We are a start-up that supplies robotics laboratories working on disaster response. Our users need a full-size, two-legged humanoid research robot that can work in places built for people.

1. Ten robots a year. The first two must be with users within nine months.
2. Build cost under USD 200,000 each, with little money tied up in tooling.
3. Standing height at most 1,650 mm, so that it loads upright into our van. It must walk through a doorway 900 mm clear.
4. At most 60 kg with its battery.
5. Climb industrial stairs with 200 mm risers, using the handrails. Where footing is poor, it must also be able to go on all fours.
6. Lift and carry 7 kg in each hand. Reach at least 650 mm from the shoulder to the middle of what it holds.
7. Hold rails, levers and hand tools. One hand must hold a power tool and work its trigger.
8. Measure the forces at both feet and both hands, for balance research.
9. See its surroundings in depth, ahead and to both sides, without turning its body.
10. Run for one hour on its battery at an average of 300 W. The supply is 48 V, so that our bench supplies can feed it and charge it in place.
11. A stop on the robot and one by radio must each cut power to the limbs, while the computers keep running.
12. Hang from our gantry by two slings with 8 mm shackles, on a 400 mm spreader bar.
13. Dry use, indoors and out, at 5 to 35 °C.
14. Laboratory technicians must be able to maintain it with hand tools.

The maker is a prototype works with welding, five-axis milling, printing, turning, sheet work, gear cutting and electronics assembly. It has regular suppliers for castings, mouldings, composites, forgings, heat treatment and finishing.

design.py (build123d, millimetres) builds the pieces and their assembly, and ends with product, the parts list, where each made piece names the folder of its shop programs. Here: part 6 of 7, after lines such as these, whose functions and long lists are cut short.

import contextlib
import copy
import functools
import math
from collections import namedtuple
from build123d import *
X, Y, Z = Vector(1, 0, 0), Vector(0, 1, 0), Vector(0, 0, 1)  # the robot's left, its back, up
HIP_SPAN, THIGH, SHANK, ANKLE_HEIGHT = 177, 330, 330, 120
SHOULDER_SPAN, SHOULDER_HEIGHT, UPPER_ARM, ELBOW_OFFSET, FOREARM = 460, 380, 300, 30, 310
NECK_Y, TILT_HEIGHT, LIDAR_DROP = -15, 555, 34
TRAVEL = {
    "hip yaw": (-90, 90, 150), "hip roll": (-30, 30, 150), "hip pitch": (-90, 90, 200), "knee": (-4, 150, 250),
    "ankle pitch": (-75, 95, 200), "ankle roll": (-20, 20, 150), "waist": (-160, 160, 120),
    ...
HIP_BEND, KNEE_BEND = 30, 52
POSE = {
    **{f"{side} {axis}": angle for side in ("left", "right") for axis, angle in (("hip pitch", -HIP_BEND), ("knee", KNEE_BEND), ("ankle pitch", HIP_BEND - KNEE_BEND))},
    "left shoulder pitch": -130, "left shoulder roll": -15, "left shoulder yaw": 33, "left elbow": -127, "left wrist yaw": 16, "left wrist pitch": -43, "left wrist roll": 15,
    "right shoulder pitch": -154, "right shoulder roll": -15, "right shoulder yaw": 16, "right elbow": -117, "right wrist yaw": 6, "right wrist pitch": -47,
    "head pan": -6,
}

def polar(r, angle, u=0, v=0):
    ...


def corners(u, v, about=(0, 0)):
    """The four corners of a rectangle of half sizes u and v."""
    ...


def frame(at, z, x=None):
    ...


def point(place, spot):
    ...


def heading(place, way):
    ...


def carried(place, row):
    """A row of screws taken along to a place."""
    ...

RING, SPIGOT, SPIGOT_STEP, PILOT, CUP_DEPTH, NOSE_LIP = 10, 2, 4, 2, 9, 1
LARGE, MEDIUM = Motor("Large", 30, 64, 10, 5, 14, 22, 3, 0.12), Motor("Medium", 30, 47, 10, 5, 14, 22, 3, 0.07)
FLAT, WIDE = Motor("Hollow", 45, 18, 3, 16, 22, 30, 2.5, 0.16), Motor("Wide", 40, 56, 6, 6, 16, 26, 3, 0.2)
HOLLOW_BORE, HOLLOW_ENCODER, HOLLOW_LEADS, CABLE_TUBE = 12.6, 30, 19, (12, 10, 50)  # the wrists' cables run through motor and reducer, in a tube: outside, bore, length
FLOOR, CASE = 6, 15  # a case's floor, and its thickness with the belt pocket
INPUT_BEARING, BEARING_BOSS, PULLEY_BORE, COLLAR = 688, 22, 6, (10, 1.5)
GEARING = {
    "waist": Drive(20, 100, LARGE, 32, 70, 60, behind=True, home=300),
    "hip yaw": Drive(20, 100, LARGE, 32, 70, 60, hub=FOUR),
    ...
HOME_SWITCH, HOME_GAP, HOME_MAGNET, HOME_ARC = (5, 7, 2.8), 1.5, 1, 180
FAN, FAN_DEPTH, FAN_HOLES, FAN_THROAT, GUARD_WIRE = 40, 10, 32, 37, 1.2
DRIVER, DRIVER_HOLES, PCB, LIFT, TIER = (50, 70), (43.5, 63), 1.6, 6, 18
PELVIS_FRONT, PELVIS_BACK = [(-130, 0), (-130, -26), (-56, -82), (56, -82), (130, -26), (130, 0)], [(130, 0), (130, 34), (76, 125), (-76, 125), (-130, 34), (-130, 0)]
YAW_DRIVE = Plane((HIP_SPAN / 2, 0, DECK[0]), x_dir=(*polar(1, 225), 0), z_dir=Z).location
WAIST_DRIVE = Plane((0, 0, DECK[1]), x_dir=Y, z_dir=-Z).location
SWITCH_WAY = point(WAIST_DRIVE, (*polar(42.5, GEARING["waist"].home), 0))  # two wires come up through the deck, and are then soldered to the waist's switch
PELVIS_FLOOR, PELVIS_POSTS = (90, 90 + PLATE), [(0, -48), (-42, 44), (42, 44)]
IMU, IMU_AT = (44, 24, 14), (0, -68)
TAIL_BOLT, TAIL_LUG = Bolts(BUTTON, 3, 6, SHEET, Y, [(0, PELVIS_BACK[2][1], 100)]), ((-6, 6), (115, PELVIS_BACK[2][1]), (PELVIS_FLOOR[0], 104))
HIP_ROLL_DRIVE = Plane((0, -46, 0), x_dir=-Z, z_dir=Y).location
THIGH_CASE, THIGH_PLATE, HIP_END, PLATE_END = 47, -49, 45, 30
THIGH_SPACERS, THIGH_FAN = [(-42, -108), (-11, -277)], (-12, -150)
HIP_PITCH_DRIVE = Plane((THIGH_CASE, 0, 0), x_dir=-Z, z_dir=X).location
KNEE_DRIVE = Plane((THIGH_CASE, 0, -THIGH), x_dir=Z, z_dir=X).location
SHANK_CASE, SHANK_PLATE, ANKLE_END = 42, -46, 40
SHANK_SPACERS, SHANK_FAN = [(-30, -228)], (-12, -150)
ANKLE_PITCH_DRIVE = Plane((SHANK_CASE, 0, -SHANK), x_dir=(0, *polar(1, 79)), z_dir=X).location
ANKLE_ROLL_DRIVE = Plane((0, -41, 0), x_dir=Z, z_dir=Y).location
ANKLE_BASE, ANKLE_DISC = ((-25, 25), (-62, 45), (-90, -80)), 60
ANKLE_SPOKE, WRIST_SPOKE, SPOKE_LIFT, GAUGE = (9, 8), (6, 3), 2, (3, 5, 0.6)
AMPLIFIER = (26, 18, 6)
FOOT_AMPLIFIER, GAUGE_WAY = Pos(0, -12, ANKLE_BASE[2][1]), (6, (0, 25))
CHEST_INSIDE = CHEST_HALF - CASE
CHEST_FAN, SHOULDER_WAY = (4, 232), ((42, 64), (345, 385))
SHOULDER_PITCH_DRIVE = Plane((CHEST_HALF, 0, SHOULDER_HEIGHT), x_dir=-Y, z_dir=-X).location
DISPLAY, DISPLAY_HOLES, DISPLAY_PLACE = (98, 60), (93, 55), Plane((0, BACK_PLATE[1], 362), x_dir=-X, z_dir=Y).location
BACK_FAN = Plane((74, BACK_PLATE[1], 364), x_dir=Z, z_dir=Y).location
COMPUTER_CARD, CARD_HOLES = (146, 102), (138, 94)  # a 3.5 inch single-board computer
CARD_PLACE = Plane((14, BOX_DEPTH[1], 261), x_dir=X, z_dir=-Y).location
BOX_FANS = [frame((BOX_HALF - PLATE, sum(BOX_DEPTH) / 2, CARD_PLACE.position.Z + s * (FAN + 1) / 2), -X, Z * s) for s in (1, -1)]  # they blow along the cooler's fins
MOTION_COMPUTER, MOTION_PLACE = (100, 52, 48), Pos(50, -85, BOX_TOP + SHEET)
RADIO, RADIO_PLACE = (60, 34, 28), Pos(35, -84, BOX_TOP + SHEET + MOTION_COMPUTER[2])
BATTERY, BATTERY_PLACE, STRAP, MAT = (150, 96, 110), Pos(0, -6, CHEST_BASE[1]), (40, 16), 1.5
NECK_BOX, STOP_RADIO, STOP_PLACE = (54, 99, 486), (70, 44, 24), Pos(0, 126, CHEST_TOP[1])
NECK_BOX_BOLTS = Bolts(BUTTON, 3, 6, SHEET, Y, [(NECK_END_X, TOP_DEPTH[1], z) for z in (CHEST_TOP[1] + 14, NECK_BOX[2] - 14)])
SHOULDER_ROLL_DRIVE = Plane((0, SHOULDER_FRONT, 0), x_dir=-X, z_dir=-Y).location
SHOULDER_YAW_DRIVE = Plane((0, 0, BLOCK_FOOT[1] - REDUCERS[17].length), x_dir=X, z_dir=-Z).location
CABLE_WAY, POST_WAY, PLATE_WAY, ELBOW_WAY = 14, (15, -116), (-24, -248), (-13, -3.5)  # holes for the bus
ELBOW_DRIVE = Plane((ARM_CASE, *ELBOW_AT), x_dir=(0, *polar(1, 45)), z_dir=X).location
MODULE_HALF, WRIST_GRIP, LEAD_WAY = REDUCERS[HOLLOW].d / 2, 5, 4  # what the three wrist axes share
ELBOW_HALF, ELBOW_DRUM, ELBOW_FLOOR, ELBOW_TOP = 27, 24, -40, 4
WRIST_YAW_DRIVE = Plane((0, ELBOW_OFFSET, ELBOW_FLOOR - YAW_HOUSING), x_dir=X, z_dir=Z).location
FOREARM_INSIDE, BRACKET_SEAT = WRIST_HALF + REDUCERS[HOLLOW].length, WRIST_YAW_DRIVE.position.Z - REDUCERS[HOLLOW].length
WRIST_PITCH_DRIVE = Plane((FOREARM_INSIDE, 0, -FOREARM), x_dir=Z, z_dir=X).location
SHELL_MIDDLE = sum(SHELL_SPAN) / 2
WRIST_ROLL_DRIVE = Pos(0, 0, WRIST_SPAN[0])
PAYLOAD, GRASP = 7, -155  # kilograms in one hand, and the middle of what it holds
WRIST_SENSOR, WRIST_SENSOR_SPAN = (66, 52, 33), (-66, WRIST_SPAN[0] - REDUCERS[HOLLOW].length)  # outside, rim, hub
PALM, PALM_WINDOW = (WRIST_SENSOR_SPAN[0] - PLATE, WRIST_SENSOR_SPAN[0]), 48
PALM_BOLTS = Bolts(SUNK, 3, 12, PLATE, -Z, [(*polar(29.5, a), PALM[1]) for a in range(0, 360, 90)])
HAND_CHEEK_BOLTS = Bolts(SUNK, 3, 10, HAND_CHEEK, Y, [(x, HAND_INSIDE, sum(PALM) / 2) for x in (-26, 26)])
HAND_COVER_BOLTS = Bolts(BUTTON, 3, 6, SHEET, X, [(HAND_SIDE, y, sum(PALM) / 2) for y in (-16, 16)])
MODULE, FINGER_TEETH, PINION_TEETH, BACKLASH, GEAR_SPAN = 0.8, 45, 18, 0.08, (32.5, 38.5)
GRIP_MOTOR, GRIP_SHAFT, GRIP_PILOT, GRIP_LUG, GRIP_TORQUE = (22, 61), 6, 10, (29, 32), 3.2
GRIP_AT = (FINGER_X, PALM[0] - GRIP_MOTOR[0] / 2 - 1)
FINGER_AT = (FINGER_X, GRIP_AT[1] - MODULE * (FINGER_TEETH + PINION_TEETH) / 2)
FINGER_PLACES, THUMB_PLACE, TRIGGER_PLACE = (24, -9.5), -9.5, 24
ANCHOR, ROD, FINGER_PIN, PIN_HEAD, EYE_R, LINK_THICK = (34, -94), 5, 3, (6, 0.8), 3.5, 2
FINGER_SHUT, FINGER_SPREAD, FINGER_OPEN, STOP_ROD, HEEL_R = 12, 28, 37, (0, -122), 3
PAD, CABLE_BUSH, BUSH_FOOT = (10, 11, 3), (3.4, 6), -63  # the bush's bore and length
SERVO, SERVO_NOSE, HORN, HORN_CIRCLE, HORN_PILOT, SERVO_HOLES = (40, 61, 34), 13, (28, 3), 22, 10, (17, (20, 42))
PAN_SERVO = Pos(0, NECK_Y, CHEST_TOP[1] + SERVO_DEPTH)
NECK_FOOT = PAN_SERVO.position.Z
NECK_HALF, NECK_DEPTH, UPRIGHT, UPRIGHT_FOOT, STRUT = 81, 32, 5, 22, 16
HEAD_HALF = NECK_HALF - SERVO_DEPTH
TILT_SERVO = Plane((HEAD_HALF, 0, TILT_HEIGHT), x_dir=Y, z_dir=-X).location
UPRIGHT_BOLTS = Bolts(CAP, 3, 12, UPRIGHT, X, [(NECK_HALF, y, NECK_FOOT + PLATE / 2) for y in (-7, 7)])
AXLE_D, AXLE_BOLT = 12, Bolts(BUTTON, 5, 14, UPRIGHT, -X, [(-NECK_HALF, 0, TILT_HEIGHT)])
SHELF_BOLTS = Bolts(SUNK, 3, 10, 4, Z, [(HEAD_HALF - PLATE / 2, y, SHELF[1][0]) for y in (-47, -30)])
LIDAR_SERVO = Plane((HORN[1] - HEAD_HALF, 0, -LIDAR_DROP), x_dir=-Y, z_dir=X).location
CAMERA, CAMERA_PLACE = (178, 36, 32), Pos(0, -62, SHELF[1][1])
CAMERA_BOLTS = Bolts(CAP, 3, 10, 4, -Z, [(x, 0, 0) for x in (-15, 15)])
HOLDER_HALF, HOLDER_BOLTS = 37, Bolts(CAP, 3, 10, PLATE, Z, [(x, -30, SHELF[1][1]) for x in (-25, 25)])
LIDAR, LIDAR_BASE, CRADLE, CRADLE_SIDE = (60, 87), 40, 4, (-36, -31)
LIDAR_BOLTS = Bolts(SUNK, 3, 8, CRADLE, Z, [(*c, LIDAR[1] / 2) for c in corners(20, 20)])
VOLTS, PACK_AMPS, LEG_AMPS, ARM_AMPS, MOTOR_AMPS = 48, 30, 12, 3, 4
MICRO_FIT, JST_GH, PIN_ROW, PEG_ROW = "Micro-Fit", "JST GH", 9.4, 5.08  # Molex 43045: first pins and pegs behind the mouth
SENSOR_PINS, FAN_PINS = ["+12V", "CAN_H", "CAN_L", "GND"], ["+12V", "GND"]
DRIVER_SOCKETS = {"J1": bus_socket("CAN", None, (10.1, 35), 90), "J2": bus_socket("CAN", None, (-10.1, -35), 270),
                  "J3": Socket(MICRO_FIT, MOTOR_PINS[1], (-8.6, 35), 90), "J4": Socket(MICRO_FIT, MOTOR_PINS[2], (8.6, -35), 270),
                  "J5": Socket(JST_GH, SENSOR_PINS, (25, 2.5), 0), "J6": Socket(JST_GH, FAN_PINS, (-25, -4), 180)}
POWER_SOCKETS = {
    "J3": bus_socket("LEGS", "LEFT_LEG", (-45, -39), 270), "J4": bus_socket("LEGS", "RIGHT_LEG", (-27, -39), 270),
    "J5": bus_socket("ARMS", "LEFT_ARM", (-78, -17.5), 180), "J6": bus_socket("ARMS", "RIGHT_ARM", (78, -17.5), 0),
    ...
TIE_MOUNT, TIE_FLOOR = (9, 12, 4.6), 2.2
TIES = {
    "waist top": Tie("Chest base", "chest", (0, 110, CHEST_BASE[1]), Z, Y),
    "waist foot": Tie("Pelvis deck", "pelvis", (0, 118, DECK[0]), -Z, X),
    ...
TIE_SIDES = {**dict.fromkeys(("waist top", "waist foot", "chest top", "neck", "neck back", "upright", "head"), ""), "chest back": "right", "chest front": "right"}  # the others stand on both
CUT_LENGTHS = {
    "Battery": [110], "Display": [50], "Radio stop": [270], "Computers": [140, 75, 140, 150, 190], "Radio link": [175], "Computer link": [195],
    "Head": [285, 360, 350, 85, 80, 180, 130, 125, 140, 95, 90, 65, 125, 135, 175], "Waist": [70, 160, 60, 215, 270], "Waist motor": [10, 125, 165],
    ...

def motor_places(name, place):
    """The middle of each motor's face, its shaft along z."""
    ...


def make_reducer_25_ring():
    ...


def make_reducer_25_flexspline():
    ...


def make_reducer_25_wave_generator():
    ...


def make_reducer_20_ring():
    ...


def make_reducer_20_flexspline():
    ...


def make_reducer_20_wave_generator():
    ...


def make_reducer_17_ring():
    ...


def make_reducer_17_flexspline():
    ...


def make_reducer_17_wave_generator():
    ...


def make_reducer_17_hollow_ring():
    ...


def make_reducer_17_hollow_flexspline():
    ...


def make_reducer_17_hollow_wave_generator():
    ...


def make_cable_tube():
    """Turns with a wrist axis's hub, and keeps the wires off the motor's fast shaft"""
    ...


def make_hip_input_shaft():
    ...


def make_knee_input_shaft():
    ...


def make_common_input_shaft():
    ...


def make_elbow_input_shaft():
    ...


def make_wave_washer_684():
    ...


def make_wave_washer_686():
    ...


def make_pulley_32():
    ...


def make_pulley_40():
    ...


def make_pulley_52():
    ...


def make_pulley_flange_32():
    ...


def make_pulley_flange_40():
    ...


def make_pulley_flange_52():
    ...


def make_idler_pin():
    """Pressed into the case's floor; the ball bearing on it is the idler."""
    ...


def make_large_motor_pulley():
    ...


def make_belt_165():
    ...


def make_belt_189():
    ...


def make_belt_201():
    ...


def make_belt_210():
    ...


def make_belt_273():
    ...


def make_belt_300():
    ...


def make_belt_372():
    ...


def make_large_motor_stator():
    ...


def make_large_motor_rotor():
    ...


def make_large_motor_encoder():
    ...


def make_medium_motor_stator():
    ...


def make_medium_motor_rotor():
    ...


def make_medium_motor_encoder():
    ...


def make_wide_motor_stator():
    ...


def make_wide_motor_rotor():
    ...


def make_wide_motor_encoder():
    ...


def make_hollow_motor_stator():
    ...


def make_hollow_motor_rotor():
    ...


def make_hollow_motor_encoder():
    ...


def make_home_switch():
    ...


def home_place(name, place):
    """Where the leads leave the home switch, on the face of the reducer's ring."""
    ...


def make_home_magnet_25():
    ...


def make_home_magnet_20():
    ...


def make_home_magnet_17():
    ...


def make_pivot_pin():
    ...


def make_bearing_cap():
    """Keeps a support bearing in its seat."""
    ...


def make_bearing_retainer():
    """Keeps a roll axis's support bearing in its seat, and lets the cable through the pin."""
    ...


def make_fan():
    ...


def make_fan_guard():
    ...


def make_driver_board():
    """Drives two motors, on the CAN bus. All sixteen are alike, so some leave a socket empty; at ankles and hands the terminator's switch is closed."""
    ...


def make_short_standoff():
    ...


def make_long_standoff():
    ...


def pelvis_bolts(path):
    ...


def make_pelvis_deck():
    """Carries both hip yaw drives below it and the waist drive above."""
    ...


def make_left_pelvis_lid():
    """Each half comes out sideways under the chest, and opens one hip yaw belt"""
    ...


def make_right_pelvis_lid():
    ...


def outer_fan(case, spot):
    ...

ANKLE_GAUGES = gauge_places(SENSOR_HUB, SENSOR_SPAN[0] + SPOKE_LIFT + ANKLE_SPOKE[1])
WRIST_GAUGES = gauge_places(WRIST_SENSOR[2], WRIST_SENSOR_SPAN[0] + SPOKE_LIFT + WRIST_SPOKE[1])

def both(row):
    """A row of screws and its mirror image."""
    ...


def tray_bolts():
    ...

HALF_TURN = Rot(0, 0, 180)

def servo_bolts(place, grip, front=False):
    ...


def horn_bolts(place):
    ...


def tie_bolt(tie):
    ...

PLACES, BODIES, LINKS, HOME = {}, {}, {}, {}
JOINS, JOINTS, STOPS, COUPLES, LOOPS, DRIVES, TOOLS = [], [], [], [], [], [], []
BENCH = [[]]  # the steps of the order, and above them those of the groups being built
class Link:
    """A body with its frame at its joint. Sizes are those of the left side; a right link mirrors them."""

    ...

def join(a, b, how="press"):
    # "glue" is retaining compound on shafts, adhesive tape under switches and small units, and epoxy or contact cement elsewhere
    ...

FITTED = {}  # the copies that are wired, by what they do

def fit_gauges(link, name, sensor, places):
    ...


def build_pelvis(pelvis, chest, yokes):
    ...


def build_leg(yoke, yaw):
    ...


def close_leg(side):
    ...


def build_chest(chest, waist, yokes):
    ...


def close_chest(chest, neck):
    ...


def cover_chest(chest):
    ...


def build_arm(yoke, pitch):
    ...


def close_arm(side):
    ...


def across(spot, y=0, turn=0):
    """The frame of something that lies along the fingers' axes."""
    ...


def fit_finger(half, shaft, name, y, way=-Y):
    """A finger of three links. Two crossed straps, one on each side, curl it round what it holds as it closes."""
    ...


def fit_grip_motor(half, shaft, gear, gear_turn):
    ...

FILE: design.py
def build_hand(hand, roll):
    """Both hands are alike; the right one is turned half round and has the trigger finger."""
    side, travel = hand.side, (FINGER_SPREAD - FINGER_OPEN, FINGER_SPREAD - FINGER_SHUT)
    outer, inner = hand.half(""), hand.half("")
    (inner if side == "left" else outer).place = hand.place * HALF_TURN
    pivot, clocked = (FINGER_AT[0], 0, FINGER_AT[1]), across(FINGER_AT, turn=-FINGER_SPREAD)
    fingers, thumb = outer.pivot(f"{side} grip", f"{side} fingers", pivot, Y, travel), inner.pivot(f"{side} thumb", f"{side} thumb shaft", pivot, Y)
    shafts = [(outer, fingers, 0), (inner, thumb, 180)]
    if side == "right":
        shafts.append((inner, inner.pivot("trigger", "trigger sleeve", (FINGER_AT[0], TRIGGER_PLACE, FINGER_AT[1]), Y, travel), 270 - FINGER_SPREAD))
    gears = [shaft.take("Finger gear" if shaft in (fingers, thumb) else "Trigger gear", across(FINGER_AT, -sum(GEAR_SPAN) if shaft is thumb else 0, turn)) for _, shaft, turn in shafts]
    COUPLES.append({"follows": thumb.joint, "drive": fingers.joint, "ratio": 1, "between": [gears[1], gears[0]]})

    with hand.group("wrist sensor", -Z):
        sensor = hand.put("Wrist sensor")
        fit_gauges(hand, "wrist", sensor, WRIST_GAUGES)
    roll.bolt_hub(WRIST_GRIP)
    FITTED[f"{side} cable bush"] = hand.put("Cable bush", -Z, Pos(0, 0, BUSH_FOOT))
    join(FITTED[f"{side} cable bush"], sensor, "glue")
    FITTED[f"{side} wrist sensor"] = outer.put("Wrist amplifier", -Z, frame((0, 0, WRIST_SENSOR_SPAN[0] + SPOKE_LIFT), -Z, Y))
    join(FITTED[f"{side} wrist sensor"], sensor, "glue")
    outer.put("Palm", -Z)
    outer.screw(PALM_BOLTS)
    pinions = [(half, fit_grip_motor(half, shaft, gear, turn)) for (half, shaft, turn), gear in list(zip(shafts, gears))[::2]]
    with outer.group(f"{side} fingers", -Z, 40):
        axle = fingers.put("Finger shaft", place=clocked)
        fingers.step(gears[:1], Y, 20)
        join(axle, gears[0])
        for k, y in enumerate(FINGER_PLACES):
            fit_finger(outer, fingers, f"{side} finger {k + 1}", y)
    with inner.group(f"{side} thumb", X, 4, then=Z * -60):
        axle = thumb.put("Finger shaft", place=clocked * Rot(180, 0, 0))
        thumb.step(gears[1:2], -Y, 20)
        join(axle, gears[1])
        fit_finger(inner, thumb, f"{side} thumb finger", THUMB_PLACE, Y)
        for _, trigger, _ in shafts[2:]:
            with trigger.group("trigger", Y, 40):
                sleeve = trigger.put("Trigger sleeve", place=clocked)
                trigger.step(gears[2:], Y, 20)
                join(sleeve, gears[2], "glue")
                fit_finger(inner, trigger, "trigger finger", TRIGGER_PLACE)
    for half, wheel in pinions:
        half.step([wheel], Y, 15)
    for k, half in enumerate((outer, inner)):
        with half.group(f"{side} hand cheek {k + 1}", Y, 20):
            half.cheek = half.put("Hand cheek")
            for s in (-1, 1):
                join(half.put("Finger bush", -Y, across((s * FINGER_AT[0], FINGER_AT[1])), 10), half.cheek)
        half.screw(HAND_CHEEK_BOLTS)
    for half in (outer, inner):
        join(half.put("Anchor rod", Y, across(ANCHOR), 90), half.cheek, "glue")
    rod = outer.put("Anchor rod", Y, across(STOP_ROD), 90)
    join(rod, outer.cheek, "glue")
    STOPS.extend({"joint": shaft.joint, "at": travel[0], "between": [shaft.finger, rod]} for _, shaft, _ in shafts[::2])
    TOOLS.append({"on": f"Palm-{len(PLACES['Palm'])}", "at": hand.at((0, 0, GRASP)), "payload_kg": PAYLOAD})


def close_hand(side):
    hand = LINKS[f"{side} hand"]
    for turn in (Location(), HALF_TURN):
        hand.put("Hand cover", heading(turn, X), turn, 45, Y)
        hand.screw(carried(turn, HAND_COVER_BOLTS))


def fit_servo(case, turning, place, way, peak=5):
    horn = turning.half("")
    horn.place = case.place
    servo = [case.take("Servo case", place), horn.take("Servo horn", place * Rot(0, 0, POSE.get(turning.joint, 0)))]
    case.step(servo, way, 20)
    DRIVES.append({"joint": turning.joint, "by": servo, "rated": 1.2, "peak": peak, "speed": TRAVEL[turning.joint][2], "brake": False})
    FITTED[turning.joint] = servo[0]


def build_head(neck):
    head = neck.axis("head tilt", "head", (0, 0, TILT_HEIGHT), X)
    lidar = head.axis("lidar tilt", "lidar", (0, 0, -LIDAR_DROP), X)
    neck.put("Neck bar", Z)
    neck.screw(horn_bolts(Pos(0, 0, NECK_FOOT)))
    fit_ties(neck, "Neck bar")
    with neck.group("tilt drive", Z, 130):
        neck.put("Servo upright")
        fit_servo(neck, head, TILT_SERVO, -X)
        neck.screw(servo_bolts(TILT_SERVO, UPRIGHT))
        head.put("Driven head post", -X)
        head.screw(horn_bolts(Pos(0, 0, -TILT_HEIGHT) * TILT_SERVO))
    neck.screw(UPRIGHT_BOLTS)
    with neck.group("lidar drive", Z, 130):
        post = head.put("Bearing head post")
        fit_ties(head, "Bearing head post")
        axis = neck.half("")
        axis.place = head.place
        ring = head.bearing(INPUT_BEARING, frame((-HEAD_HALF, 0, 0), X), -X, post, axis)
        join(neck.put("Tilt axle", -X, frame(AXLE_BOLT.spots[0], X)), ring)
        fit_servo(head, lidar, LIDAR_SERVO, -X, 2)
        head.screw(servo_bolts(LIDAR_SERVO, 3, True))
        lidar.put("Lidar cradle", X)
        lidar.screw(horn_bolts(Pos(0, 0, LIDAR_DROP) * LIDAR_SERVO))
        FITTED["lidar"] = lidar.put("Lidar", X, travel=80)
        lidar.screw(LIDAR_BOLTS)
        neck.half("right").put("Axle upright", X, even=Y)
        neck.screw(AXLE_BOLT)
    neck.screw(both(UPRIGHT_BOLTS)[1])
    fit_ties(neck, "Axle upright")
    head.put("Camera shelf", Z)
    head.screw(*both(SHELF_BOLTS))
    FITTED["depth camera"] = head.put("Depth camera", Z, CAMERA_PLACE)
    head.screw(carried(CAMERA_PLACE, CAMERA_BOLTS))
    head.put("Camera holder", Z)
    head.screw(HOLDER_BOLTS)


# ---------------------------------------------------------------- Harnesses

HARNESSES, MOUNTS = [], {}
Strand = namedtuple("Strand", "gauge colour amps jacket", defaults=(0.05, "silicone"))
WIRE_D = {"silicone": {12: 4.6, 22: 1.67, 24: 1.35, 26: 1.11, 28: 0.93, 30: 0.8},
          "PTFE": {18: 1.7, 20: 1.35, 22: 1.15, 26: 0.87, 32: 0.64}}  # by AWG; a Micro-Fit contact takes 1.85 at most
ENCODER_CABLE = ("5x0.05 screened robot cable", 2.4)  # AWG30 in thin PTFE, under a spiral screen


def fit_ties(link, host, then=None):
    for name, tie in TIES.items():
        for side in [TIE_SIDES[name]] if name in TIE_SIDES else ["left", "right"]:
            if tie.host == host and link.side in ("", side):
                MOUNTS[side, name] = link.half(side).put("Tie mount", tie.out, frame(tie.spot, tie.out, tie.along), 6, then=then)
                link.half(side).screw(tie_bolt(tie), then=then, more=4 * bool(then))


class Harness:
    """Ends, runs and wires of one harness. Sizes are those of the left side."""

    def __init__(self, name, side="", after=None):
        self.side, self.nets, self.spans, self.strands = side, {}, [], []
        self.entry = {"name": f"{side} {name}".strip().capitalize(), "after": after or BENCH[0][-1]["put"][-1], "ends": {}, "holds": {}, "runs": [], "wires": [], "cables": []}
        self.lengths = iter(CUT_LENGTHS.get(self.entry["name"], CUT_LENGTHS.get(name.capitalize(), ())))

    def __enter__(self):
        return self

    def body(self, name):
        return LINKS.get(f"{self.side} {name}") or LINKS[name].half(self.side)

    def fitted(self, name):
        return FITTED.get(f"{self.side} {name}") or FITTED[name]

    def socket(self, board, reference, **how):
        """A right limb's drivers lie the other way up."""
        if f"right {board}" in FITTED and self.side == "right":
            reference = {"J1": "J2", "J2": "J1", "J3": "J4", "J4": "J3"}.get(reference, reference)
        end, socket = f"{board} {reference}", (POWER_SOCKETS if board == "power board" else DRIVER_SOCKETS).get(reference)
        self.entry["ends"][end] = {"board": self.fitted(board), "ref": reference, "keyed": "label", **how, **({"amps": 8.5} if socket and socket.family == MICRO_FIT else {})}
        self.nets[end] = socket.nets if socket else ["GND", "+48V"]
        return end

    def unit(self, name, body, by, spot, out, row, port="", **how):
        """The leads or the socket of a bought unit."""
        end, link = f"{name} {port}".strip(), self.body(body)
        self.entry["ends"][end] = {"on": self.fitted(name), "by": by, "at": link.at(spot), "out": link.way(out), "row": link.way(row), **how}
        return end

    def motor(self, name, body, place, out, k=0):
        """A motor's leads leave the side of its case, next to the encoder; a hollow one has solder pads on its back."""
        motor, face = GEARING[name].motor, motor_places(name, place)[k]
        if motor == FLAT:
            return self.unit(name, body, "solder", point(face, Z * -motor.length) + out * HOLLOW_LEADS, -heading(face, Z), heading(face, Z).cross(out), "motor", pitch=1.5)
        return self.unit(name + " 2" * k, body, "lead", point(face, (0, 0, 2 - motor.length)) + out * motor.d / 2, out, heading(face, Z).cross(out), "motor")

    def fan(self, name, body, place, edge=X):
        return self.unit(name, body, "lead", point(place, edge * FAN / 2 + Z * FAN_DEPTH / 2), heading(place, edge), heading(place, Y))

    def fork(self, end, distance=10):
        """A breakout on a unit's leads."""
        lead = self.entry["ends"][end]
        self.entry["holds"][end + " fork"] = {"at": list(Vector(lead["at"]) + Vector(lead["out"]) * distance), "along": lead["out"]}
        self.run(end + " fork", end)
        return end + " fork"

    def drive(self, socket, name, body, place, branch, *points, by="lead", **how):
        """Connects a motor, and its home switch by a branch of its own."""
        home = home_place(name, place)
        switch = self.unit(name + " switch", body, by, point(home, Z * -HOME_SWITCH[2] / 2), heading(home, X), heading(home, Y))
        self.run(branch, *map(self.body(body).at, points), switch, **how)
        self.feed(socket, name + " motor", windings(GEARING[name].motor))
        self.connect(socket, switch, {1: Strand(30, "white"), 2: Strand(30, "black")})

    def feed(self, socket, motor, wires):
        """A motor's windings, and its encoder by a screened cable. At the driver the screen's drain is crimped with the ground core, and the two fill one contact."""
        self.connect(socket, motor, wires)
        cores = [[self.nets[socket][pin - 1], str(pin), str(far), colour, 0.05] for far, (pin, colour) in enumerate(ENCODER_CORES.items(), len(wires) + 1)]
        self.cable(*ENCODER_CABLE, socket, motor, cores=cores)

    def run(self, *via, **how):
        """Ends and ties in turn, with the points between them at which the fitter leads the bundle."""
        steps, last = [via[0]], via[0]
        for k, step in enumerate(via[1:]):
            steps += [next(self.lengths, 0), step] if isinstance(via[k], str) else [step]
            if isinstance(step, str):
                self.spans.append((last, step))
                last = step
        self.entry["runs"].append({"via": steps, **how} if how else steps)

    def connect(self, a, b, wires, pins=None):
        """Wires by their pin at the first end; at the second they take the given pins, or the pins in turn."""
        for (pin, wire), far in zip(wires.items(), pins or range(1, len(wires) + 1)):
            nets = [self.nets[end][number - 1] for end, number in ((a, pin), (b, far)) if end in self.nets]
            self.entry["wires"].append([">".join(dict.fromkeys(nets)), f"{a}.{pin}", f"{b}.{far}", f"AWG{wire.gauge} {wire.jacket} {wire.colour}", wire.amps])
            self.strands.append((a, b, WIRE_D[wire.jacket][wire.gauge]))

    def cable(self, kind, d, a, b, amps=0.1, cores=None):
        self.entry["cables"].append({"kind": kind, "d": d, "from": a, "to": b, **({"cores": cores} if cores else {"amps": amps})})
        self.strands.append((a, b, d))

    def way(self, a, b, behind=None):
        """The ends and ties from a to b."""
        onward = (self.way(span[span[0] == a], b, a) for span in self.spans if a in span and behind not in span)
        return [b] if a == b else next(([a, *rest] for rest in onward if rest), [])

    def __exit__(self, *error):
        for name in dict.fromkeys(name for span in self.spans for name in span if name in TIES):
            tie, link = TIES[name], self.body(TIES[name].body).half(TIE_SIDES.get(name, self.side))
            bundle = 1.2 * math.hypot(*[d for a, b, d in self.strands if name in self.way(a, b)])
            self.entry["holds"][name] = {"tie": MOUNTS[link.side, name], "at": link.at(Vector(tie.spot) + tie.out * (TIE_MOUNT[2] + bundle / 2)), "along": link.way(tie.along)}
        HARNESSES.append({key: value for key, value in self.entry.items() if value})


def supply(plus, minus, gauge, amps, jacket="silicone", colour="red"):
    return {plus: Strand(gauge, colour, amps, jacket), minus: Strand(gauge, "black", amps, jacket)}


def bus(gauge, amps):
    wires = {1: Strand(26, "white", jacket="PTFE"), 5: Strand(26, "blue", jacket="PTFE"), **supply(6, 2, 26, 0.4, "PTFE", "grey"),
             **supply(7, 3, gauge, amps / 2, "PTFE"), **supply(8, 4, gauge, amps / 2, "PTFE")}
    return dict(sorted(wires.items()))


def windings(motor):
    gauge, amps, jacket = {LARGE: (18, MOTOR_AMPS, "PTFE"), WIDE: (22, 2.5, "PTFE"), MEDIUM: (24, 2, "silicone"), FLAT: (26, 1.8, "PTFE")}[motor]
    return {pin: Strand(gauge, colour, amps, jacket) for pin, colour in ((6, "red"), (7, "black"), (8, "white"))}


LEG_BUS, ARM_BUS, FAN_WIRES = bus(18, LEG_AMPS), bus(22, ARM_AMPS), supply(1, 2, 28, 0.05)
GAUGE_WIRES = {pin: Strand(32, colour, 0.01, "PTFE") for pin, colour in enumerate(("red", "white", "black"), 1)}
SENSOR_WIRES = {1: Strand(30, "red", 0.1), 2: Strand(30, "white"), 3: Strand(30, "blue"), 4: Strand(30, "black", 0.1)}
ENCODER_CORES = {3: "red", 9: "black", 10: "violet", 5: "blue", 4: "grey"}  # supply, channels and absolute angle
# A gearmotor keeps its own six fine leads, which bear the wrist's twist; behind the driver's filter its switching edges leave 0.15 V
FINGER_WIRES = {name: {**supply(phase, 7, 28, 0.3), **supply(3, ground, 30, 0.05), a: Strand(30, "violet"), b: Strand(30, "blue")}
                for name, phase, ground, a, b in (("grip", 6, 9, 10, 5), ("trigger", 8, 2, 4, 1))}


def wire_motor(side, name, body, place, out, board, reference, points, home, after=None, **how):
    """A drive that sits on the same body as its driver."""
    with Harness(f"{name} motor", side, after) as h:
        socket, motor = h.socket(board, reference), h.fork(h.motor(name, body, place, out))
        h.run(socket, *map(h.body(body).at, points), motor)
        h.drive(socket, name, body, place, motor, *home, **how)


def wire_fan(side, name, body, place, board, reference, *points, edge=X, after=None):
    with Harness(name, side, after) as h:
        socket, fan = h.socket(board, reference), h.fan(name, body, place, edge)
        h.run(socket, *map(h.body(body).at, points), fan, cover="twisted")
        h.connect(socket, fan, FAN_WIRES)


def wire_bus(side, name, first, second, wires, *via, after=None):
    with Harness(name, side, after) as h:
        ends = h.socket(*first), h.socket(*second)
        h.run(ends[0], *via, ends[1], cover="twisted")
        h.connect(*ends, wires)


def wire_gauge(side, name, body, place, amplifier, pads, out, points):
    """A strain gauge's own leads, soldered to its amplifier."""
    with Harness(name, side, FITTED[f"{side} {amplifier}"]) as h:
        gauge, end = h.unit(name, body, "lead", point(place, (1, 0, GAUGE[2])), Z, heading(place, Y)), h.unit(amplifier, body, "solder", pads, out, out.cross(Z), pitch=1)
        h.nets[gauge] = ["BRIDGE+", "SIGNAL", "BRIDGE-"]
        h.run(gauge, *map(h.body(body).at, points), end, dressed=True)
        h.connect(gauge, end, GAUGE_WIRES)


def frames(side, *bodies):
    return [Harness("", side).body(body).at for body in bodies]


def wire_pelvis():
    pelvis, chest = frames("", "pelvis", "chest")
    with Harness("waist") as h:
        for s, source, driver in ((-1, h.socket("power board", "J3"), h.socket("hip yaw driver", "J2")), (1, h.socket("power board", "J4"), h.socket("waist driver", "J1"))):
            h.run(source, chest((15, 132, 214)), "waist top", cover="twisted")
            h.run("waist foot", *map(pelvis, [(-28, 100, 140), (-22, 42, 140), (48, 10, 138)] if s > 0 else [(-30, 108, 142), (-57, 50, 120)]), driver, cover="twisted")
            h.connect(source, driver, LEG_BUS)
        h.run("waist top", chest((5, 80, 195)), pelvis((60, 60, 184)), pelvis((90, 80, 184)), pelvis((55, 100, 184)), pelvis((20, 100, 165)), "waist foot", cover="braid")
    wire_motor("", "waist", "pelvis", WAIST_DRIVE, -X, "waist driver", "J4", [(-54, 0, 136), (-30, 25, 138), (-28, 55, 110)],
               [(-26, 42, 115), (-32, 28, 146), *[SWITCH_WAY + Z * z for z in (-CASE, 0, RING - 2)]], "@pelvis floor", by="solder")
    with Harness("inertial unit", after=FITTED["inertial unit"]) as h:
        socket, unit = h.socket("waist driver", "J5"), h.unit("inertial unit", "pelvis", "JST GH 4", (*IMU_AT, PELVIS_FLOOR[1] + IMU[2]), Z, X)
        h.run(socket, pelvis((14, -48, 130)), unit, cover="twisted")
        h.connect(socket, unit, SENSOR_WIRES)

def wire_leg(side):
    pelvis, yoke, hip, thigh, shank, ankle, foot = frames(side, "pelvis", "yoke", "hip", "thigh", "shank", "ankle", "foot")
    left = side == "left"
    wire_motor(side, "hip yaw", "pelvis", YAW_DRIVE, X, "hip yaw driver", "J3" if left else "J4", [(54, -14, 101), (63, -38, 101)], [(62, -42, 125)])
    with Harness("hip", side) as h:
        source = h.socket(*(("hip yaw driver", "J1") if left else ("waist driver", "J2")), fitted_in_place=True)  # its housing is larger than the pivot pin's bore
        driver, socket = h.socket("hip driver", "J1"), h.socket("hip driver", "J3")
        h.run(source, pelvis((58, 5, 125)), pelvis((58, 38, 142)), "pelvis", yoke((25, 60, 125)), yoke((35, 75, 70)), "yoke",
              yoke((-25, 72, 18)), yoke((0, 70, 0)), hip((0, 35, 0)), hip((-22, 0, 16)), "hip", cover="twisted")
        h.run(h.motor("hip roll", "hip", HIP_ROLL_DRIVE, Z), hip((-14, 5, 4)), "hip")
        h.run("hip", hip((-28, -5, -50)), thigh((-25, 15, -70)), "thigh top")
        for end in (driver, socket):
            h.run("thigh top", thigh((-38, -18, -122)), thigh((-34, -10, -100)), thigh((-36, 4, -78)), end)
        h.connect(source, driver, LEG_BUS)
        h.drive(socket, "hip roll", "hip", HIP_ROLL_DRIVE, "hip", (-16, -22, 38), (-12, -48, 47))
    wire_motor(side, "hip pitch", "thigh", HIP_PITCH_DRIVE, -Z, "hip driver", "J4", [(-26, 20, -193), (-14, 12, -170)], [(10, 12, -128), (42, 22, -95), (44, 36, -45)])
    wire_bus(side, "thigh", ("hip driver", "J2"), ("knee driver", "J1"), LEG_BUS, thigh((-27, 5, -191)), thigh((-20, -4, -170)), thigh((-28, -12, -152)))
    wire_fan(side, "thigh fan", "thigh", outer_fan(THIGH_CASE, THIGH_FAN), "hip driver", "J6", (-28, -16, -138), (30, 15, -150))
    wire_motor(side, "knee", "thigh", KNEE_DRIVE, -Z, "knee driver", "J4", [(-24, -12, -264)], [(12, -3, -272)])
    with Harness("second knee motor", side) as h:
        socket, motor = h.socket("knee driver", "J3"), h.motor("knee", "thigh", KNEE_DRIVE, Z, 1)
        h.run(socket, thigh((-24, -32, -151)), motor)
        h.feed(socket, motor, windings(LARGE))
    wire_bus(side, "knee", ("knee driver", "J2"), ("ankle driver", "J1"), LEG_BUS, "thigh foot", thigh((-22, -20, -305)), shank((-18, -8, -10)), "knee", shank((-23, -15, -70)))
    wire_motor(side, "ankle pitch", "shank", ANKLE_PITCH_DRIVE, Z, "ankle driver", "J3", [(-24, -18, -95), (-12, -10, -130)], [(5, 4, -216), (38, -2, -240), (39, 36, -295)])
    wire_fan(side, "shank fan", "shank", outer_fan(SHANK_CASE, SHANK_FAN), "ankle driver", "J6", (-24, -42, -154), (25, 15, -150))
    with Harness("ankle", side) as h:
        socket, port, motor = h.socket("ankle driver", "J4"), h.socket("ankle driver", "J5"), h.motor("ankle roll", "ankle", ANKLE_ROLL_DRIVE, -X)
        sensor = h.unit("foot sensor", "foot", "JST GH 4", point(FOOT_AMPLIFIER, Z * AMPLIFIER[2]), Z, X)
        h.run(socket, "shank", shank((-25, -5, -262)), ankle((-26, -2, 45)), "ankle", ankle((-20, 0, -6)), ankle((-29, 24, 12)), ankle((-29, 40, 32)), motor)
        h.run(port, shank((-36, 24, -175)), "shank", cover="twisted")
        h.run("ankle", ankle((-18, 2, -14)), ankle((0, 30, 0)), foot((0, 62, -5)), "heel", foot((0, 48, -62)), foot((0, 5, -58)), sensor, cover="twisted")
        h.drive(socket, "ankle roll", "ankle", ANKLE_ROLL_DRIVE, "ankle", (-14, -18, -34), (-10, -43, -42))
        h.connect(port, sensor, SENSOR_WIRES)
    for k, (place, angles) in enumerate(zip(ANKLE_GAUGES, ((15, 45, 70), (), (165, 135, 110), (255, 225, 195, 165, 135, 110)))):
        way, pads = Vector(*polar(1.7, (45, 315, 225, 135)[k], *GAUGE_WAY[1])), point(FOOT_AMPLIFIER, ((9, 3, -3, -9)[k], AMPLIFIER[1] / 2, AMPLIFIER[2] - 2))
        round_hub = [(*polar(21 if j == 0 or k == 2 else 25.5, a), place.position.Z + 4) for j, a in enumerate(angles)]
        wire_gauge(side, f"ankle gauge {k + 1}", "foot", place, "foot sensor", pads, Y, [*round_hub, way + Z * (ANKLE_BASE[2][0] - 2), way + Z * pads.Z, pads + Y * 10])


def wire_arm(side):
    chest, yoke, block, arm, elbow, forearm, wrist, hand = frames(side, "chest", "shoulder yoke", "shoulder", "upper arm", "elbow link", "forearm", "wrist", "hand")
    left, open_chest = side == "left", "@back plate"
    round_pitch = lambda x, r, share: chest((x, *polar(r, share * POSE[f"{side} shoulder pitch"], 0, SHOULDER_HEIGHT)))
    wire_bus(side, "arm feed", ("power board", "J5" if left else "J6"), ("shoulder driver", "J2"), ARM_BUS,
             chest((95, 112, 263)), "chest side", chest((100, -20, 262)), after=open_chest)
    wire_fan(side, "chest fan", "chest", outer_fan(CHEST_INSIDE, CHEST_FAN), "shoulder driver", "J6", (102, 28, 240), after=open_chest)
    wire_fan(side, "back fan", "chest", BACK_FAN, "power board", "J11" if left else "J12", edge=-X, after=open_chest)
    wire_motor(side, "shoulder pitch", "chest", SHOULDER_PITCH_DRIVE, -Z, "shoulder driver", "J4", [(88, -38, 322)], [(60, 0, 352), (110, 50, 354)], open_chest)
    with Harness("shoulder", side) as h:
        source, socket, driver = h.socket("shoulder driver", "J1"), h.socket("shoulder driver", "J3"), h.socket("elbow driver", "J1")
        motor = h.fork(h.motor("shoulder roll", "shoulder yoke", SHOULDER_ROLL_DRIVE, Z))
        for end in (source, socket):
            h.run(end, chest((88, 76, 312)), chest((92, 56, 318)), "chest")
        h.run("chest", chest((118, 53, 362)), round_pitch(137, 75, 0.3), round_pitch(136, 95, 0.55), round_pitch(136, 70, 0.9), "shoulder", cover="braid")
        h.run("shoulder", yoke((-48, 46, 30)), yoke((-54, 22, 36)), motor)
        h.run("shoulder", yoke((-46, 48, 30)), yoke((-30, 18, 28)), block((-14, 16, -15)), "block", block((52, 16, -34)), arm((70, 0, -58)), arm((45, 0, -70)), "post", cover="braid" if left else "red braid")
        h.run("post", arm((27, *POST_WAY)), arm((19, 20, -122)), arm((13, 21, -130)), arm((8, 10, -140)), driver, cover="twisted")
        h.connect(source, driver, ARM_BUS)
        h.drive(socket, "shoulder roll", "shoulder yoke", SHOULDER_ROLL_DRIVE, motor, (-58, -10, 22), (-50, -36, 17))
    with Harness("shoulder yaw motor", side, f"@{side} arm plate") as h:
        socket, motor = h.socket("elbow driver", "J3"), h.motor("shoulder yaw", "upper arm", SHOULDER_YAW_DRIVE, (-X - Y).normalized())
        h.run(socket, arm((-17, -22, -133)), motor)
        h.drive(socket, "shoulder yaw", "upper arm", SHOULDER_YAW_DRIVE, socket, (8, -12, -141), (23, -4, -136), (23.5, 8, -100), (24.4, 24.4, -88), (24.6, 24.6, -56), by="solder")
    wire_motor(side, "elbow", "upper arm", ELBOW_DRIVE, Z, "elbow driver", "J4", [(3, -8, -245), (12, 8, -225), (0, 20, -226)], [(2, 20, -237), (17, -8, -250)])
    with Harness("elbow", side) as h:
        source, driver, socket = (h.socket(*end, fitted_in_place=True) for end in (("elbow driver", "J2"), ("wrist driver", "J1"), ("wrist driver", "J3")))
        motor = h.fork(h.motor("wrist yaw", "elbow link", WRIST_YAW_DRIVE, Y), 14)
        h.run(source, arm((-32, *PLATE_WAY)), "arm", elbow((-40, 0, 0)), elbow((-20, 0, 0)), elbow((ELBOW_WAY[0], 14, ELBOW_WAY[1])), elbow((-9, 30, -6)), "elbow", cover="twisted")
        h.run(motor, elbow((2, 44, -14)), elbow((-4, 36, -5)), "elbow")
        h.run("elbow", elbow((0, ELBOW_OFFSET, ELBOW_FLOOR - 2)), forearm((0, 0, BRACKET_SEAT - 2)), forearm((4, 0, -110)), forearm((30, 0, -115)), "forearm top")
        for end in (driver, socket):
            h.run("forearm top", forearm((82, 0, -126)), end)
        h.connect(source, driver, ARM_BUS)
        h.drive(socket, "wrist yaw", "elbow link", WRIST_YAW_DRIVE, motor, (-8, 46, -42), (-20, 37, -42.5), (-25, 30, -46), (-25, 30, -59), (-32.5, 30, -59), (-32.5, 30, -80), by="solder", dressed=True)
    wire_motor(side, "wrist pitch", "forearm", WRIST_PITCH_DRIVE, -Y, "wrist driver", "J4", [(90, -10, -270), (94, -16, -300)],
               [(84, -16, -290), (70, -4, -277), (62, 0, -277), (50, 0, -277.5), (41, 0, -277.5)], by="solder", dressed=True)
    wire_bus(side, "forearm", ("wrist driver", "J2"), ("hand driver", "J2"), ARM_BUS, forearm((80, 3, -252)))
    with Harness("hand", side) as h:
        roll, grip, port = (h.socket("hand driver", reference, fitted_in_place=True) for reference in ("J3", "J4", "J5"))
        motor = h.fork(h.motor("wrist roll", "wrist", WRIST_ROLL_DRIVE, Y))
        h.entry["holds"]["bush"] = {"by": h.fitted("cable bush"), "at": hand((0, 0, BUSH_FOOT + CABLE_BUSH[1] / 2)), "along": h.body("hand").way(Z)}
        h.run(roll, forearm((60, 0, -140)), forearm((57, 4, SHELL_MIDDLE)), forearm((62, 8, -250)), "forearm foot")
        h.run(grip, forearm((78, 8, -256)), "forearm foot")
        h.run(port, forearm((62, -22, -206)), forearm((58, 0, -236)), forearm((66, 8, -252)), "forearm foot", cover="twisted")
        h.run("forearm foot", forearm((100, 4, -298)), forearm((84, 0, -FOREARM)), wrist((28, 0, 0)), wrist((8, 10, 3)), wrist((-10, 19, 10)), "wrist",
              wrist((-10, -17, 18)), wrist((1, -7, 14)), wrist((0, 0, -4)), "bush")
        h.run("wrist", wrist((-12, 18, 16)), motor)
        h.drive(roll, "wrist roll", "wrist", WRIST_ROLL_DRIVE, motor, (-12, 20, -6), (-25, 4, -8), (-25, 0, -18), (-33.5, 0, -18), (-33.5, 0, -45), by="solder", dressed=True)
        sensor = h.unit("wrist sensor", "hand", "lead", (0, 10, WRIST_SENSOR_SPAN[0] + SPOKE_LIFT - AMPLIFIER[2]), -Z, X)
        h.entry["holds"]["palm fork"] = {"at": hand((0, 0, PALM[0] - 2)), "along": h.body("hand").way(Z)}
        h.run("bush", "palm fork", hand((0, 5, -85)), sensor)
        h.connect(port, sensor, SENSOR_WIRES)
        for s, name in ((1, "grip"), (-1, "trigger"))[:2 - left]:
            end = h.unit(name, "hand", "lead", (s * (GRIP_AT[0] - GRIP_MOTOR[0] / 2), s * (-26 if left else 26), GRIP_AT[1]), X * -s, Y)
            h.run("palm fork", end)
            h.connect(grip, end, FINGER_WIRES[name])
    for k, (place, pads) in enumerate(zip(WRIST_GAUGES, corners(AMPLIFIER[1] / 2, AMPLIFIER[1] / 2))):
        crest, level, out = place.position.Z + 4, PALM[1] - 2, X * math.copysign(1, pads[0])
        window = Vector(pads) + out * 10
        points = [*[(*polar(21.5, 90 * k + a), crest) for a in (15, 40)[:2 * (k % 2)]], window + Z * crest, window + Z * level]
        wire_gauge(side, f"wrist gauge {k + 1}", "hand", place, "wrist sensor", (*pads, level), out, points)


def wire_chest(open_box):
    chest, neck, head, lidar = frames("", "chest", "neck", "head", "lidar")
    card, (x, y, z) = CARD_PLACE.position.X - COMPUTER_CARD[0] / 2, MOTION_PLACE.position - X * MOTION_COMPUTER[0] / 2
    into_box = [chest(p) for p in ((-100, -76, 335), (-124, -90, 312), (-104, -96, 295))]
    with Harness("battery", after="@back plate") as h:
        socket, pack = h.socket("power board", "J1"), h.unit("battery", "chest", "lead", point(BATTERY_PLACE, (-52, BATTERY[1] / 2, 14)), Y, X)
        h.run(socket, chest((-52, 110, 207)), pack)
        h.connect(socket, pack, supply(2, 1, 12, PACK_AMPS))
    with Harness("display", after="@back plate") as h:
        socket, display = h.socket("power board", "J10"), h.unit("display card", "chest", "JST GH 4", point(DISPLAY_PLACE, (40, -10, TIER)), -Y, Z)
        h.run(socket, chest((-54, 128, 338)), chest((-46, 119, 346)), display)
        h.connect(socket, display, {pin: Strand(28, colour) for pin, colour in enumerate(("black", "red", "white", "blue"), 1)})
    with Harness("radio stop") as h:
        socket, receiver = h.socket("power board", "J9"), h.unit("stop receiver", "chest", "JST XH 4", point(STOP_PLACE, (22, -STOP_RADIO[1] / 2, 12)), -Y, X)
        h.run(socket, chest((95, 112, 285)), chest((66, 56, 400)), chest((48, 54, 430)), chest((24, 78, 436)), receiver, cover="twisted")
        h.connect(socket, receiver, {1: Strand(24, "white", 0.2), 2: Strand(24, "violet", 0.2), **supply(3, 4, 24, 0.1)})
    with Harness("computers", after=open_box) as h:
        socket = h.socket("power board", "J7")
        motion = h.unit("motion computer", "chest", "Micro-Fit 2x3", (x, y - 14, z + 12), -X, Y, "supply")
        radio = h.unit("radio", "chest", "JST XH 2", point(RADIO_PLACE, (-RADIO[0] / 2, -10, 14)), -X, Y, "supply")
        perception = h.unit("perception computer", "chest", "JST VH 2", (card, -78, 230), -X, Z, "supply")
        h.run(socket, chest((-95, 112, 300)), chest((-88, 70, 335)), "chest back", "chest front", cover="ties")
        h.run("chest front", chest((-70, -92, 352)), motion)
        h.run("chest front", chest((-60, -90, 378)), radio)
        h.run("chest front", *into_box, chest((-88, -86, 250)), perception)
        h.connect(socket, motion, {**{pin: Strand(26, colour) for pin, colour in enumerate(("white", "blue", "grey", "violet"), 1)}, **supply(7, 9, 22, 1.3)})
        h.connect(socket, radio, supply(6, 5, 24, 0.4))
        h.connect(socket, perception, supply(8, 10, 20, 3, "PTFE"))
    for k, place in enumerate(BOX_FANS, 1):
        with Harness(f"computer fan {k}", after=open_box) as h:
            way = heading(place, X)
            header = h.unit("perception computer", "chest", "JST PH 2", point(CARD_PLACE, (61, 44 * way.Z, LIFT + PCB)), -Y, X, f"fan {k}")
            fan, h.nets[header] = h.fan(f"computer fan {k}", "chest", place), FAN_PINS
            h.run(header, chest(point(place, (FAN / 2 + 9, 0, 15))), fan, cover="twisted")
            h.connect(header, fan, FAN_WIRES)
    with Harness("radio link") as h:
        ends = (h.unit("motion computer", "chest", "RJ45", (x, y + 12, z + 36), -X, Y, "uplink"), h.unit("radio", "chest", "RJ45", point(RADIO_PLACE, (-RADIO[0] / 2, 7, 18)), -X, Y, "network"))
        h.run(ends[0], chest((-55, -74, 372)), ends[1])
        h.cable("slim Cat6", 3.6, *ends)
    with Harness("computer link", after=open_box) as h:
        ends = (h.unit("motion computer", "chest", "RJ45", (x, y + 12, z + 14), -X, Y, "network"), h.unit("perception computer", "chest", "RJ45", (card, -78, 292), -X, Z, "network"))
        h.run(ends[0], *into_box, ends[1])
        h.cable("slim Cat6", 3.6, *ends)
    with Harness("head", after=open_box) as h:
        socket = h.socket("power board", "J8")
        servo_bus = {3: Strand(22, "black", 2.5), 4: Strand(22, "red", 2.5), 1: Strand(26, "violet"), 2: Strand(26, "blue")}  # a servo's pins: ground, supply, D+, D-
        pan, tilt, (nod,) = ([h.unit(name, body, "SPOX 4", point(place, (s * SERVO[0] / 2, 28, z)), heading(place, X * s), heading(place, Y), port) for port, z in (("in", -15), ("out", -25))[:count]]
                             for name, body, place, s, count in (("head pan", "chest", PAN_SERVO, -1, 2), ("head tilt", "neck", TILT_SERVO, 1, 2), ("lidar tilt", "head", LIDAR_SERVO, 1, 1)))
        scanner = [h.unit("lidar", "lidar", "lead", (x, -LIDAR[0] / 2, 32), -Y, X, port) for x, port in ((-20, "supply"), (-10, "data"))]
        camera = h.unit("depth camera", "head", "lead", point(CAMERA_PLACE, (-62, CAMERA[1] / 2, 12)), Y, X)
        ports = [h.unit("perception computer", "chest", "JST PH 4", (card, -78, z), -X, Z, f"USB {k}") for k, z in ((1, 250), (2, 268))]
        h.run(socket, chest((95, 112, 305)), chest((0, 80, 385)), chest((-52, 50, 415)), "chest top", cover="twisted")
        for port in ports:
            h.run(port, *into_box[::-1], chest((-70, -30, 406)), chest((-58, 44, 412)), "chest top")
        for end in pan:
            h.run("chest top", chest((-44, 44, 442)), end, cover="twisted")
        h.run("chest top", chest((-40, -50, 434)), neck((-60, -62, 444)), "neck")
        h.run("neck", neck((-68, 22, 452)), neck((-86, 26, 454)), neck((-95, 12, 470)), neck((-94, 0, 500)), "upright")
        h.run("upright", neck((-92, 12, 566)), neck((-70, 34, 578)), "head")
        h.run("neck", neck((-62, 18, 456)), neck((-40, 17, 464)), neck((0, 19, 464)), neck((32, 17, 470)), "neck back", cover="twisted", dressed=True)
        for end in tilt:
            h.run("neck back", neck((74, 30, 488)), end, cover="twisted")
        h.run("head", camera)
        h.run("head", head((-64, -42, -20)), nod, cover="twisted")
        for end in scanner:
            h.run("head", head((-52, -50, 0)), head((-30, -66, -10)), end)
        for first, second in ((socket, pan[0]), (pan[1], tilt[0]), (tilt[1], nod)):
            h.nets[second] = [h.nets[socket][pin - 1] for pin in servo_bus]
            h.connect(first, second, servo_bus if first == socket else dict(enumerate(servo_bus.values(), 1)))
        h.connect(socket, scanner[0], supply(5, 6, 24, 0.7))
        for port, end in zip(ports, (camera, scanner[1])):
            h.cable("USB robot cable", 3, port, end, 0.5)


def build():
    height = ANKLE_HEIGHT + THIGH * math.cos(math.radians(HIP_BEND)) + SHANK * math.cos(math.radians(KNEE_BEND - HIP_BEND))
    pelvis = Link("pelvis", Pos(0, 0, height))
    chest = pelvis.axis("waist", "chest", (0, 0, 0), Z)
    yokes = {side: pelvis.half(side).axis("hip yaw", "yoke", (HIP_SPAN / 2, 0, 0), Z) for side in ("left", "right")}
    trains = build_pelvis(pelvis, chest, yokes)
    for side, yoke in yokes.items():
        build_leg(yoke, trains[side])
    shoulders = {side: chest.half(side).axis("shoulder pitch", "shoulder yoke", (SHOULDER_SPAN / 2, 0, SHOULDER_HEIGHT), X) for side in yokes}
    neck = chest.axis("head pan", "neck", (0, NECK_Y, 0), Z)
    trains = build_chest(chest, trains["waist"], shoulders)
    close_chest(chest, neck)
    build_head(neck)
    open_box = BENCH[0][-1]["put"][-1]
    cover_chest(chest)
    wire_chest(open_box)
    for side, yoke in shoulders.items():
        build_arm(yoke, trains[side])
    wire_pelvis()
    for side in yokes:
        wire_leg(side)
        wire_arm(side)
    for side in yokes:
        close_leg(side)
        close_arm(side)
        close_hand(side)
    chest.put("Back tray", Y)
    chest.screw(*tray_bolts())
    chest.put("Neck box", Z)
    chest.screw(*both(NECK_BOX_BOLTS))
    for end, way, path in (("front", -Y, PELVIS_FRONT), ("back", Y, PELVIS_BACK)):
        pelvis.put(f"Pelvis {end} cover", way, travel=130)
        pelvis.screw(*pelvis_bolts(path))
    pelvis.screw(TAIL_BOLT)


def limb(side, **angles):
    """A move of one side's axes to angles that count from the upright stance."""
    names = {f"{side} {axis}".replace("_", " "): angle for axis, angle in angles.items()}
    return {name: angle - POSE.get(name, 0) for name, angle in names.items()}


def show():
    sides = ("left", "right")
    lifted = {side: limb(side, hip_yaw=12, hip_roll=-8, hip_pitch=-75, knee=135, ankle_pitch=-55, ankle_roll=8) for side in sides}
    down = {side: dict.fromkeys(lifted[side], 0) for side in sides}
    ahead = {side: limb(side, shoulder_pitch=-40, shoulder_roll=-12, shoulder_yaw=0, elbow=-55, wrist_yaw=0, wrist_pitch=0) for side in sides}
    hands = lambda angle: dict.fromkeys(("left grip", "right grip", "trigger"), angle)
    moves = [(0.5, {**hands(-8), "head pan": 45, "head tilt": 20, "lidar tilt": -30}),
             (1.3, {**ahead["left"], **ahead["right"], **lifted["left"], "head pan": -30, "lidar tilt": 30}),
             (0.9, {**down["left"], **lifted["right"], **hands(8), "head pan": 0, "waist": -20}),
             (1.1, {**down["right"], **limb("left", shoulder_pitch=-70, elbow=-40, wrist_yaw=40, wrist_roll=60),
                    **limb("right", shoulder_pitch=-20, wrist_yaw=-40, wrist_roll=-60), "waist": 25})]
    return [{"move": move, "seconds": seconds} for seconds, move in [*moves, (1.3, {name: 0 for _, move in moves for name in move})]]


if __name__ == "__main__":
    build()
    assembly = Compound(children=[
        *[place * make_reducer_25_ring() for place in PLACES["Reducer 25 ring"]],  # Reducer 25 ring
        *[place * make_reducer_25_flexspline() for place in PLACES["Reducer 25 flexspline"]],  # Reducer 25 flexspline
        *[place * make_reducer_25_wave_generator() for place in PLACES["Reducer 25 wave generator"]],  # Reducer 25 wave generator
        *[place * make_reducer_20_ring() for place in PLACES["Reducer 20 ring"]],  # Reducer 20 ring
        *[place * make_reducer_20_flexspline() for place in PLACES["Reducer 20 flexspline"]],  # Reducer 20 flexspline
        *[place * make_reducer_20_wave_generator() for place in PLACES["Reducer 20 wave generator"]],  # Reducer 20 wave generator
        *[place * make_reducer_17_ring() for place in PLACES["Reducer 17 ring"]],  # Reducer 17 ring
        *[place * make_reducer_17_flexspline() for place in PLACES["Reducer 17 flexspline"]],  # Reducer 17 flexspline
        *[place * make_reducer_17_wave_generator() for place in PLACES["Reducer 17 wave generator"]],  # Reducer 17 wave generator
        *[place * make_reducer_17_hollow_ring() for place in PLACES["Reducer 17 hollow ring"]],  # Reducer 17 hollow ring
        *[place * make_reducer_17_hollow_flexspline() for place in PLACES["Reducer 17 hollow flexspline"]],  # Reducer 17 hollow flexspline
        *[place * make_reducer_17_hollow_wave_generator() for place in PLACES["Reducer 17 hollow wave generator"]],  # Reducer 17 hollow wave generator
        *[place * make_cable_tube() for place in PLACES["Cable tube"]],  # Cable tube
        *[place * make_hip_input_shaft() for place in PLACES["Hip input shaft"]],  # Hip input shaft
        *[place * make_knee_input_shaft() for place in PLACES["Knee input shaft"]],  # Knee input shaft
        *[place * make_common_input_shaft() for place in PLACES["Common input shaft"]],  # Common input shaft
        *[place * make_elbow_input_shaft() for place in PLACES["Elbow input shaft"]],  # Elbow input shaft
        *[place * make_wave_washer_684() for place in PLACES["Wave washer 684"]],  # Wave washer 684
        *[place * make_wave_washer_686() for place in PLACES["Wave washer 686"]],  # Wave washer 686
        *[place * make_pulley_32() for place in PLACES["Pulley 32"]],  # Pulley 32
        *[place * make_pulley_40() for place in PLACES["Pulley 40"]],  # Pulley 40
        *[place * make_pulley_52() for place in PLACES["Pulley 52"]],  # Pulley 52
        *[place * make_pulley_flange_32() for place in PLACES["Pulley flange 32"]],  # Pulley flange 32
        *[place * make_pulley_flange_40() for place in PLACES["Pulley flange 40"]],  # Pulley flange 40
        *[place * make_pulley_flange_52() for place in PLACES["Pulley flange 52"]],  # Pulley flange 52
        *[place * make_idler_pin() for place in PLACES["Idler pin"]],  # Idler pin
        *[place * make_large_motor_pulley() for place in PLACES["Large motor pulley"]],  # Large motor pulley
        *[place * make_belt_165() for place in PLACES["Belt 165"]],  # Belt 165
        *[place * make_belt_189() for place in PLACES["Belt 189"]],  # Belt 189
        *[place * make_belt_201() for place in PLACES["Belt 201"]],  # Belt 201
        *[place * make_belt_210() for place in PLACES["Belt 210"]],  # Belt 210
        *[place * make_belt_273() for place in PLACES["Belt 273"]],  # Belt 273
        *[place * make_belt_300() for place in PLACES["Belt 300"]],  # Belt 300
        *[place * make_belt_372() for place in PLACES["Belt 372"]],  # Belt 372
        *[place * make_large_motor_stator() for place in PLACES["Large motor stator"]],  # Large motor stator
        *[place * make_large_motor_rotor() for place in PLACES["Large motor rotor"]],  # Large motor rotor
        *[place * make_large_motor_encoder() for place in PLACES["Large motor encoder"]],  # Large motor encoder
        *[place * make_medium_motor_stator() for place in PLACES["Medium motor stator"]],  # Medium motor stator
        *[place * make_medium_motor_rotor() for place in PLACES["Medium motor rotor"]],  # Medium motor rotor
        *[place * make_medium_motor_encoder() for place in PLACES["Medium motor encoder"]],  # Medium motor encoder
        *[place * make_wide_motor_stator() for place in PLACES["Wide motor stator"]],  # Wide motor stator
        *[place * make_wide_motor_rotor() for place in PLACES["Wide motor rotor"]],  # Wide motor rotor
        *[place * make_wide_motor_encoder() for place in PLACES["Wide motor encoder"]],  # Wide motor encoder
        *[place * make_hollow_motor_stator() for place in PLACES["Hollow motor stator"]],  # Hollow motor stator
        *[place * make_hollow_motor_rotor() for place in PLACES["Hollow motor rotor"]],  # Hollow motor rotor
        *[place * make_hollow_motor_encoder() for place in PLACES["Hollow motor encoder"]],  # Hollow motor encoder
        *[place * make_home_switch() for place in PLACES["Home switch"]],  # Home switch
        *[place * make_home_magnet_25() for place in PLACES["Home magnet 25"]],  # Home magnet 25
        *[place * make_home_magnet_20() for place in PLACES["Home magnet 20"]],  # Home magnet 20
        *[place * make_home_magnet_17() for place in PLACES["Home magnet 17"]],  # Home magnet 17
        *[place * make_pivot_pin() for place in PLACES["Pivot pin"]],  # Pivot pin
        *[place * make_bearing_cap() for place in PLACES["Bearing cap"]],  # Bearing cap
        *[place * make_bearing_retainer() for place in PLACES["Bearing retainer"]],  # Bearing retainer
        *[place * make_fan() for place in PLACES["Fan"]],  # Fan
        *[place * make_fan_guard() for place in PLACES["Fan guard"]],  # Fan guard
        *[place * make_driver_board() for place in PLACES["Driver board"]],  # Driver board
        *[place * make_short_standoff() for place in PLACES["Short standoff"]],  # Short standoff
        *[place * make_long_standoff() for place in PLACES["Long standoff"]],  # Long standoff
        *[place * make_pelvis_deck() for place in PLACES["Pelvis deck"]],  # Pelvis deck
        *[place * make_left_pelvis_lid() for place in PLACES["Left pelvis lid"]],  # Left pelvis lid
        *[place * make_right_pelvis_lid() for place in PLACES["Right pelvis lid"]],  # Right pelvis lid
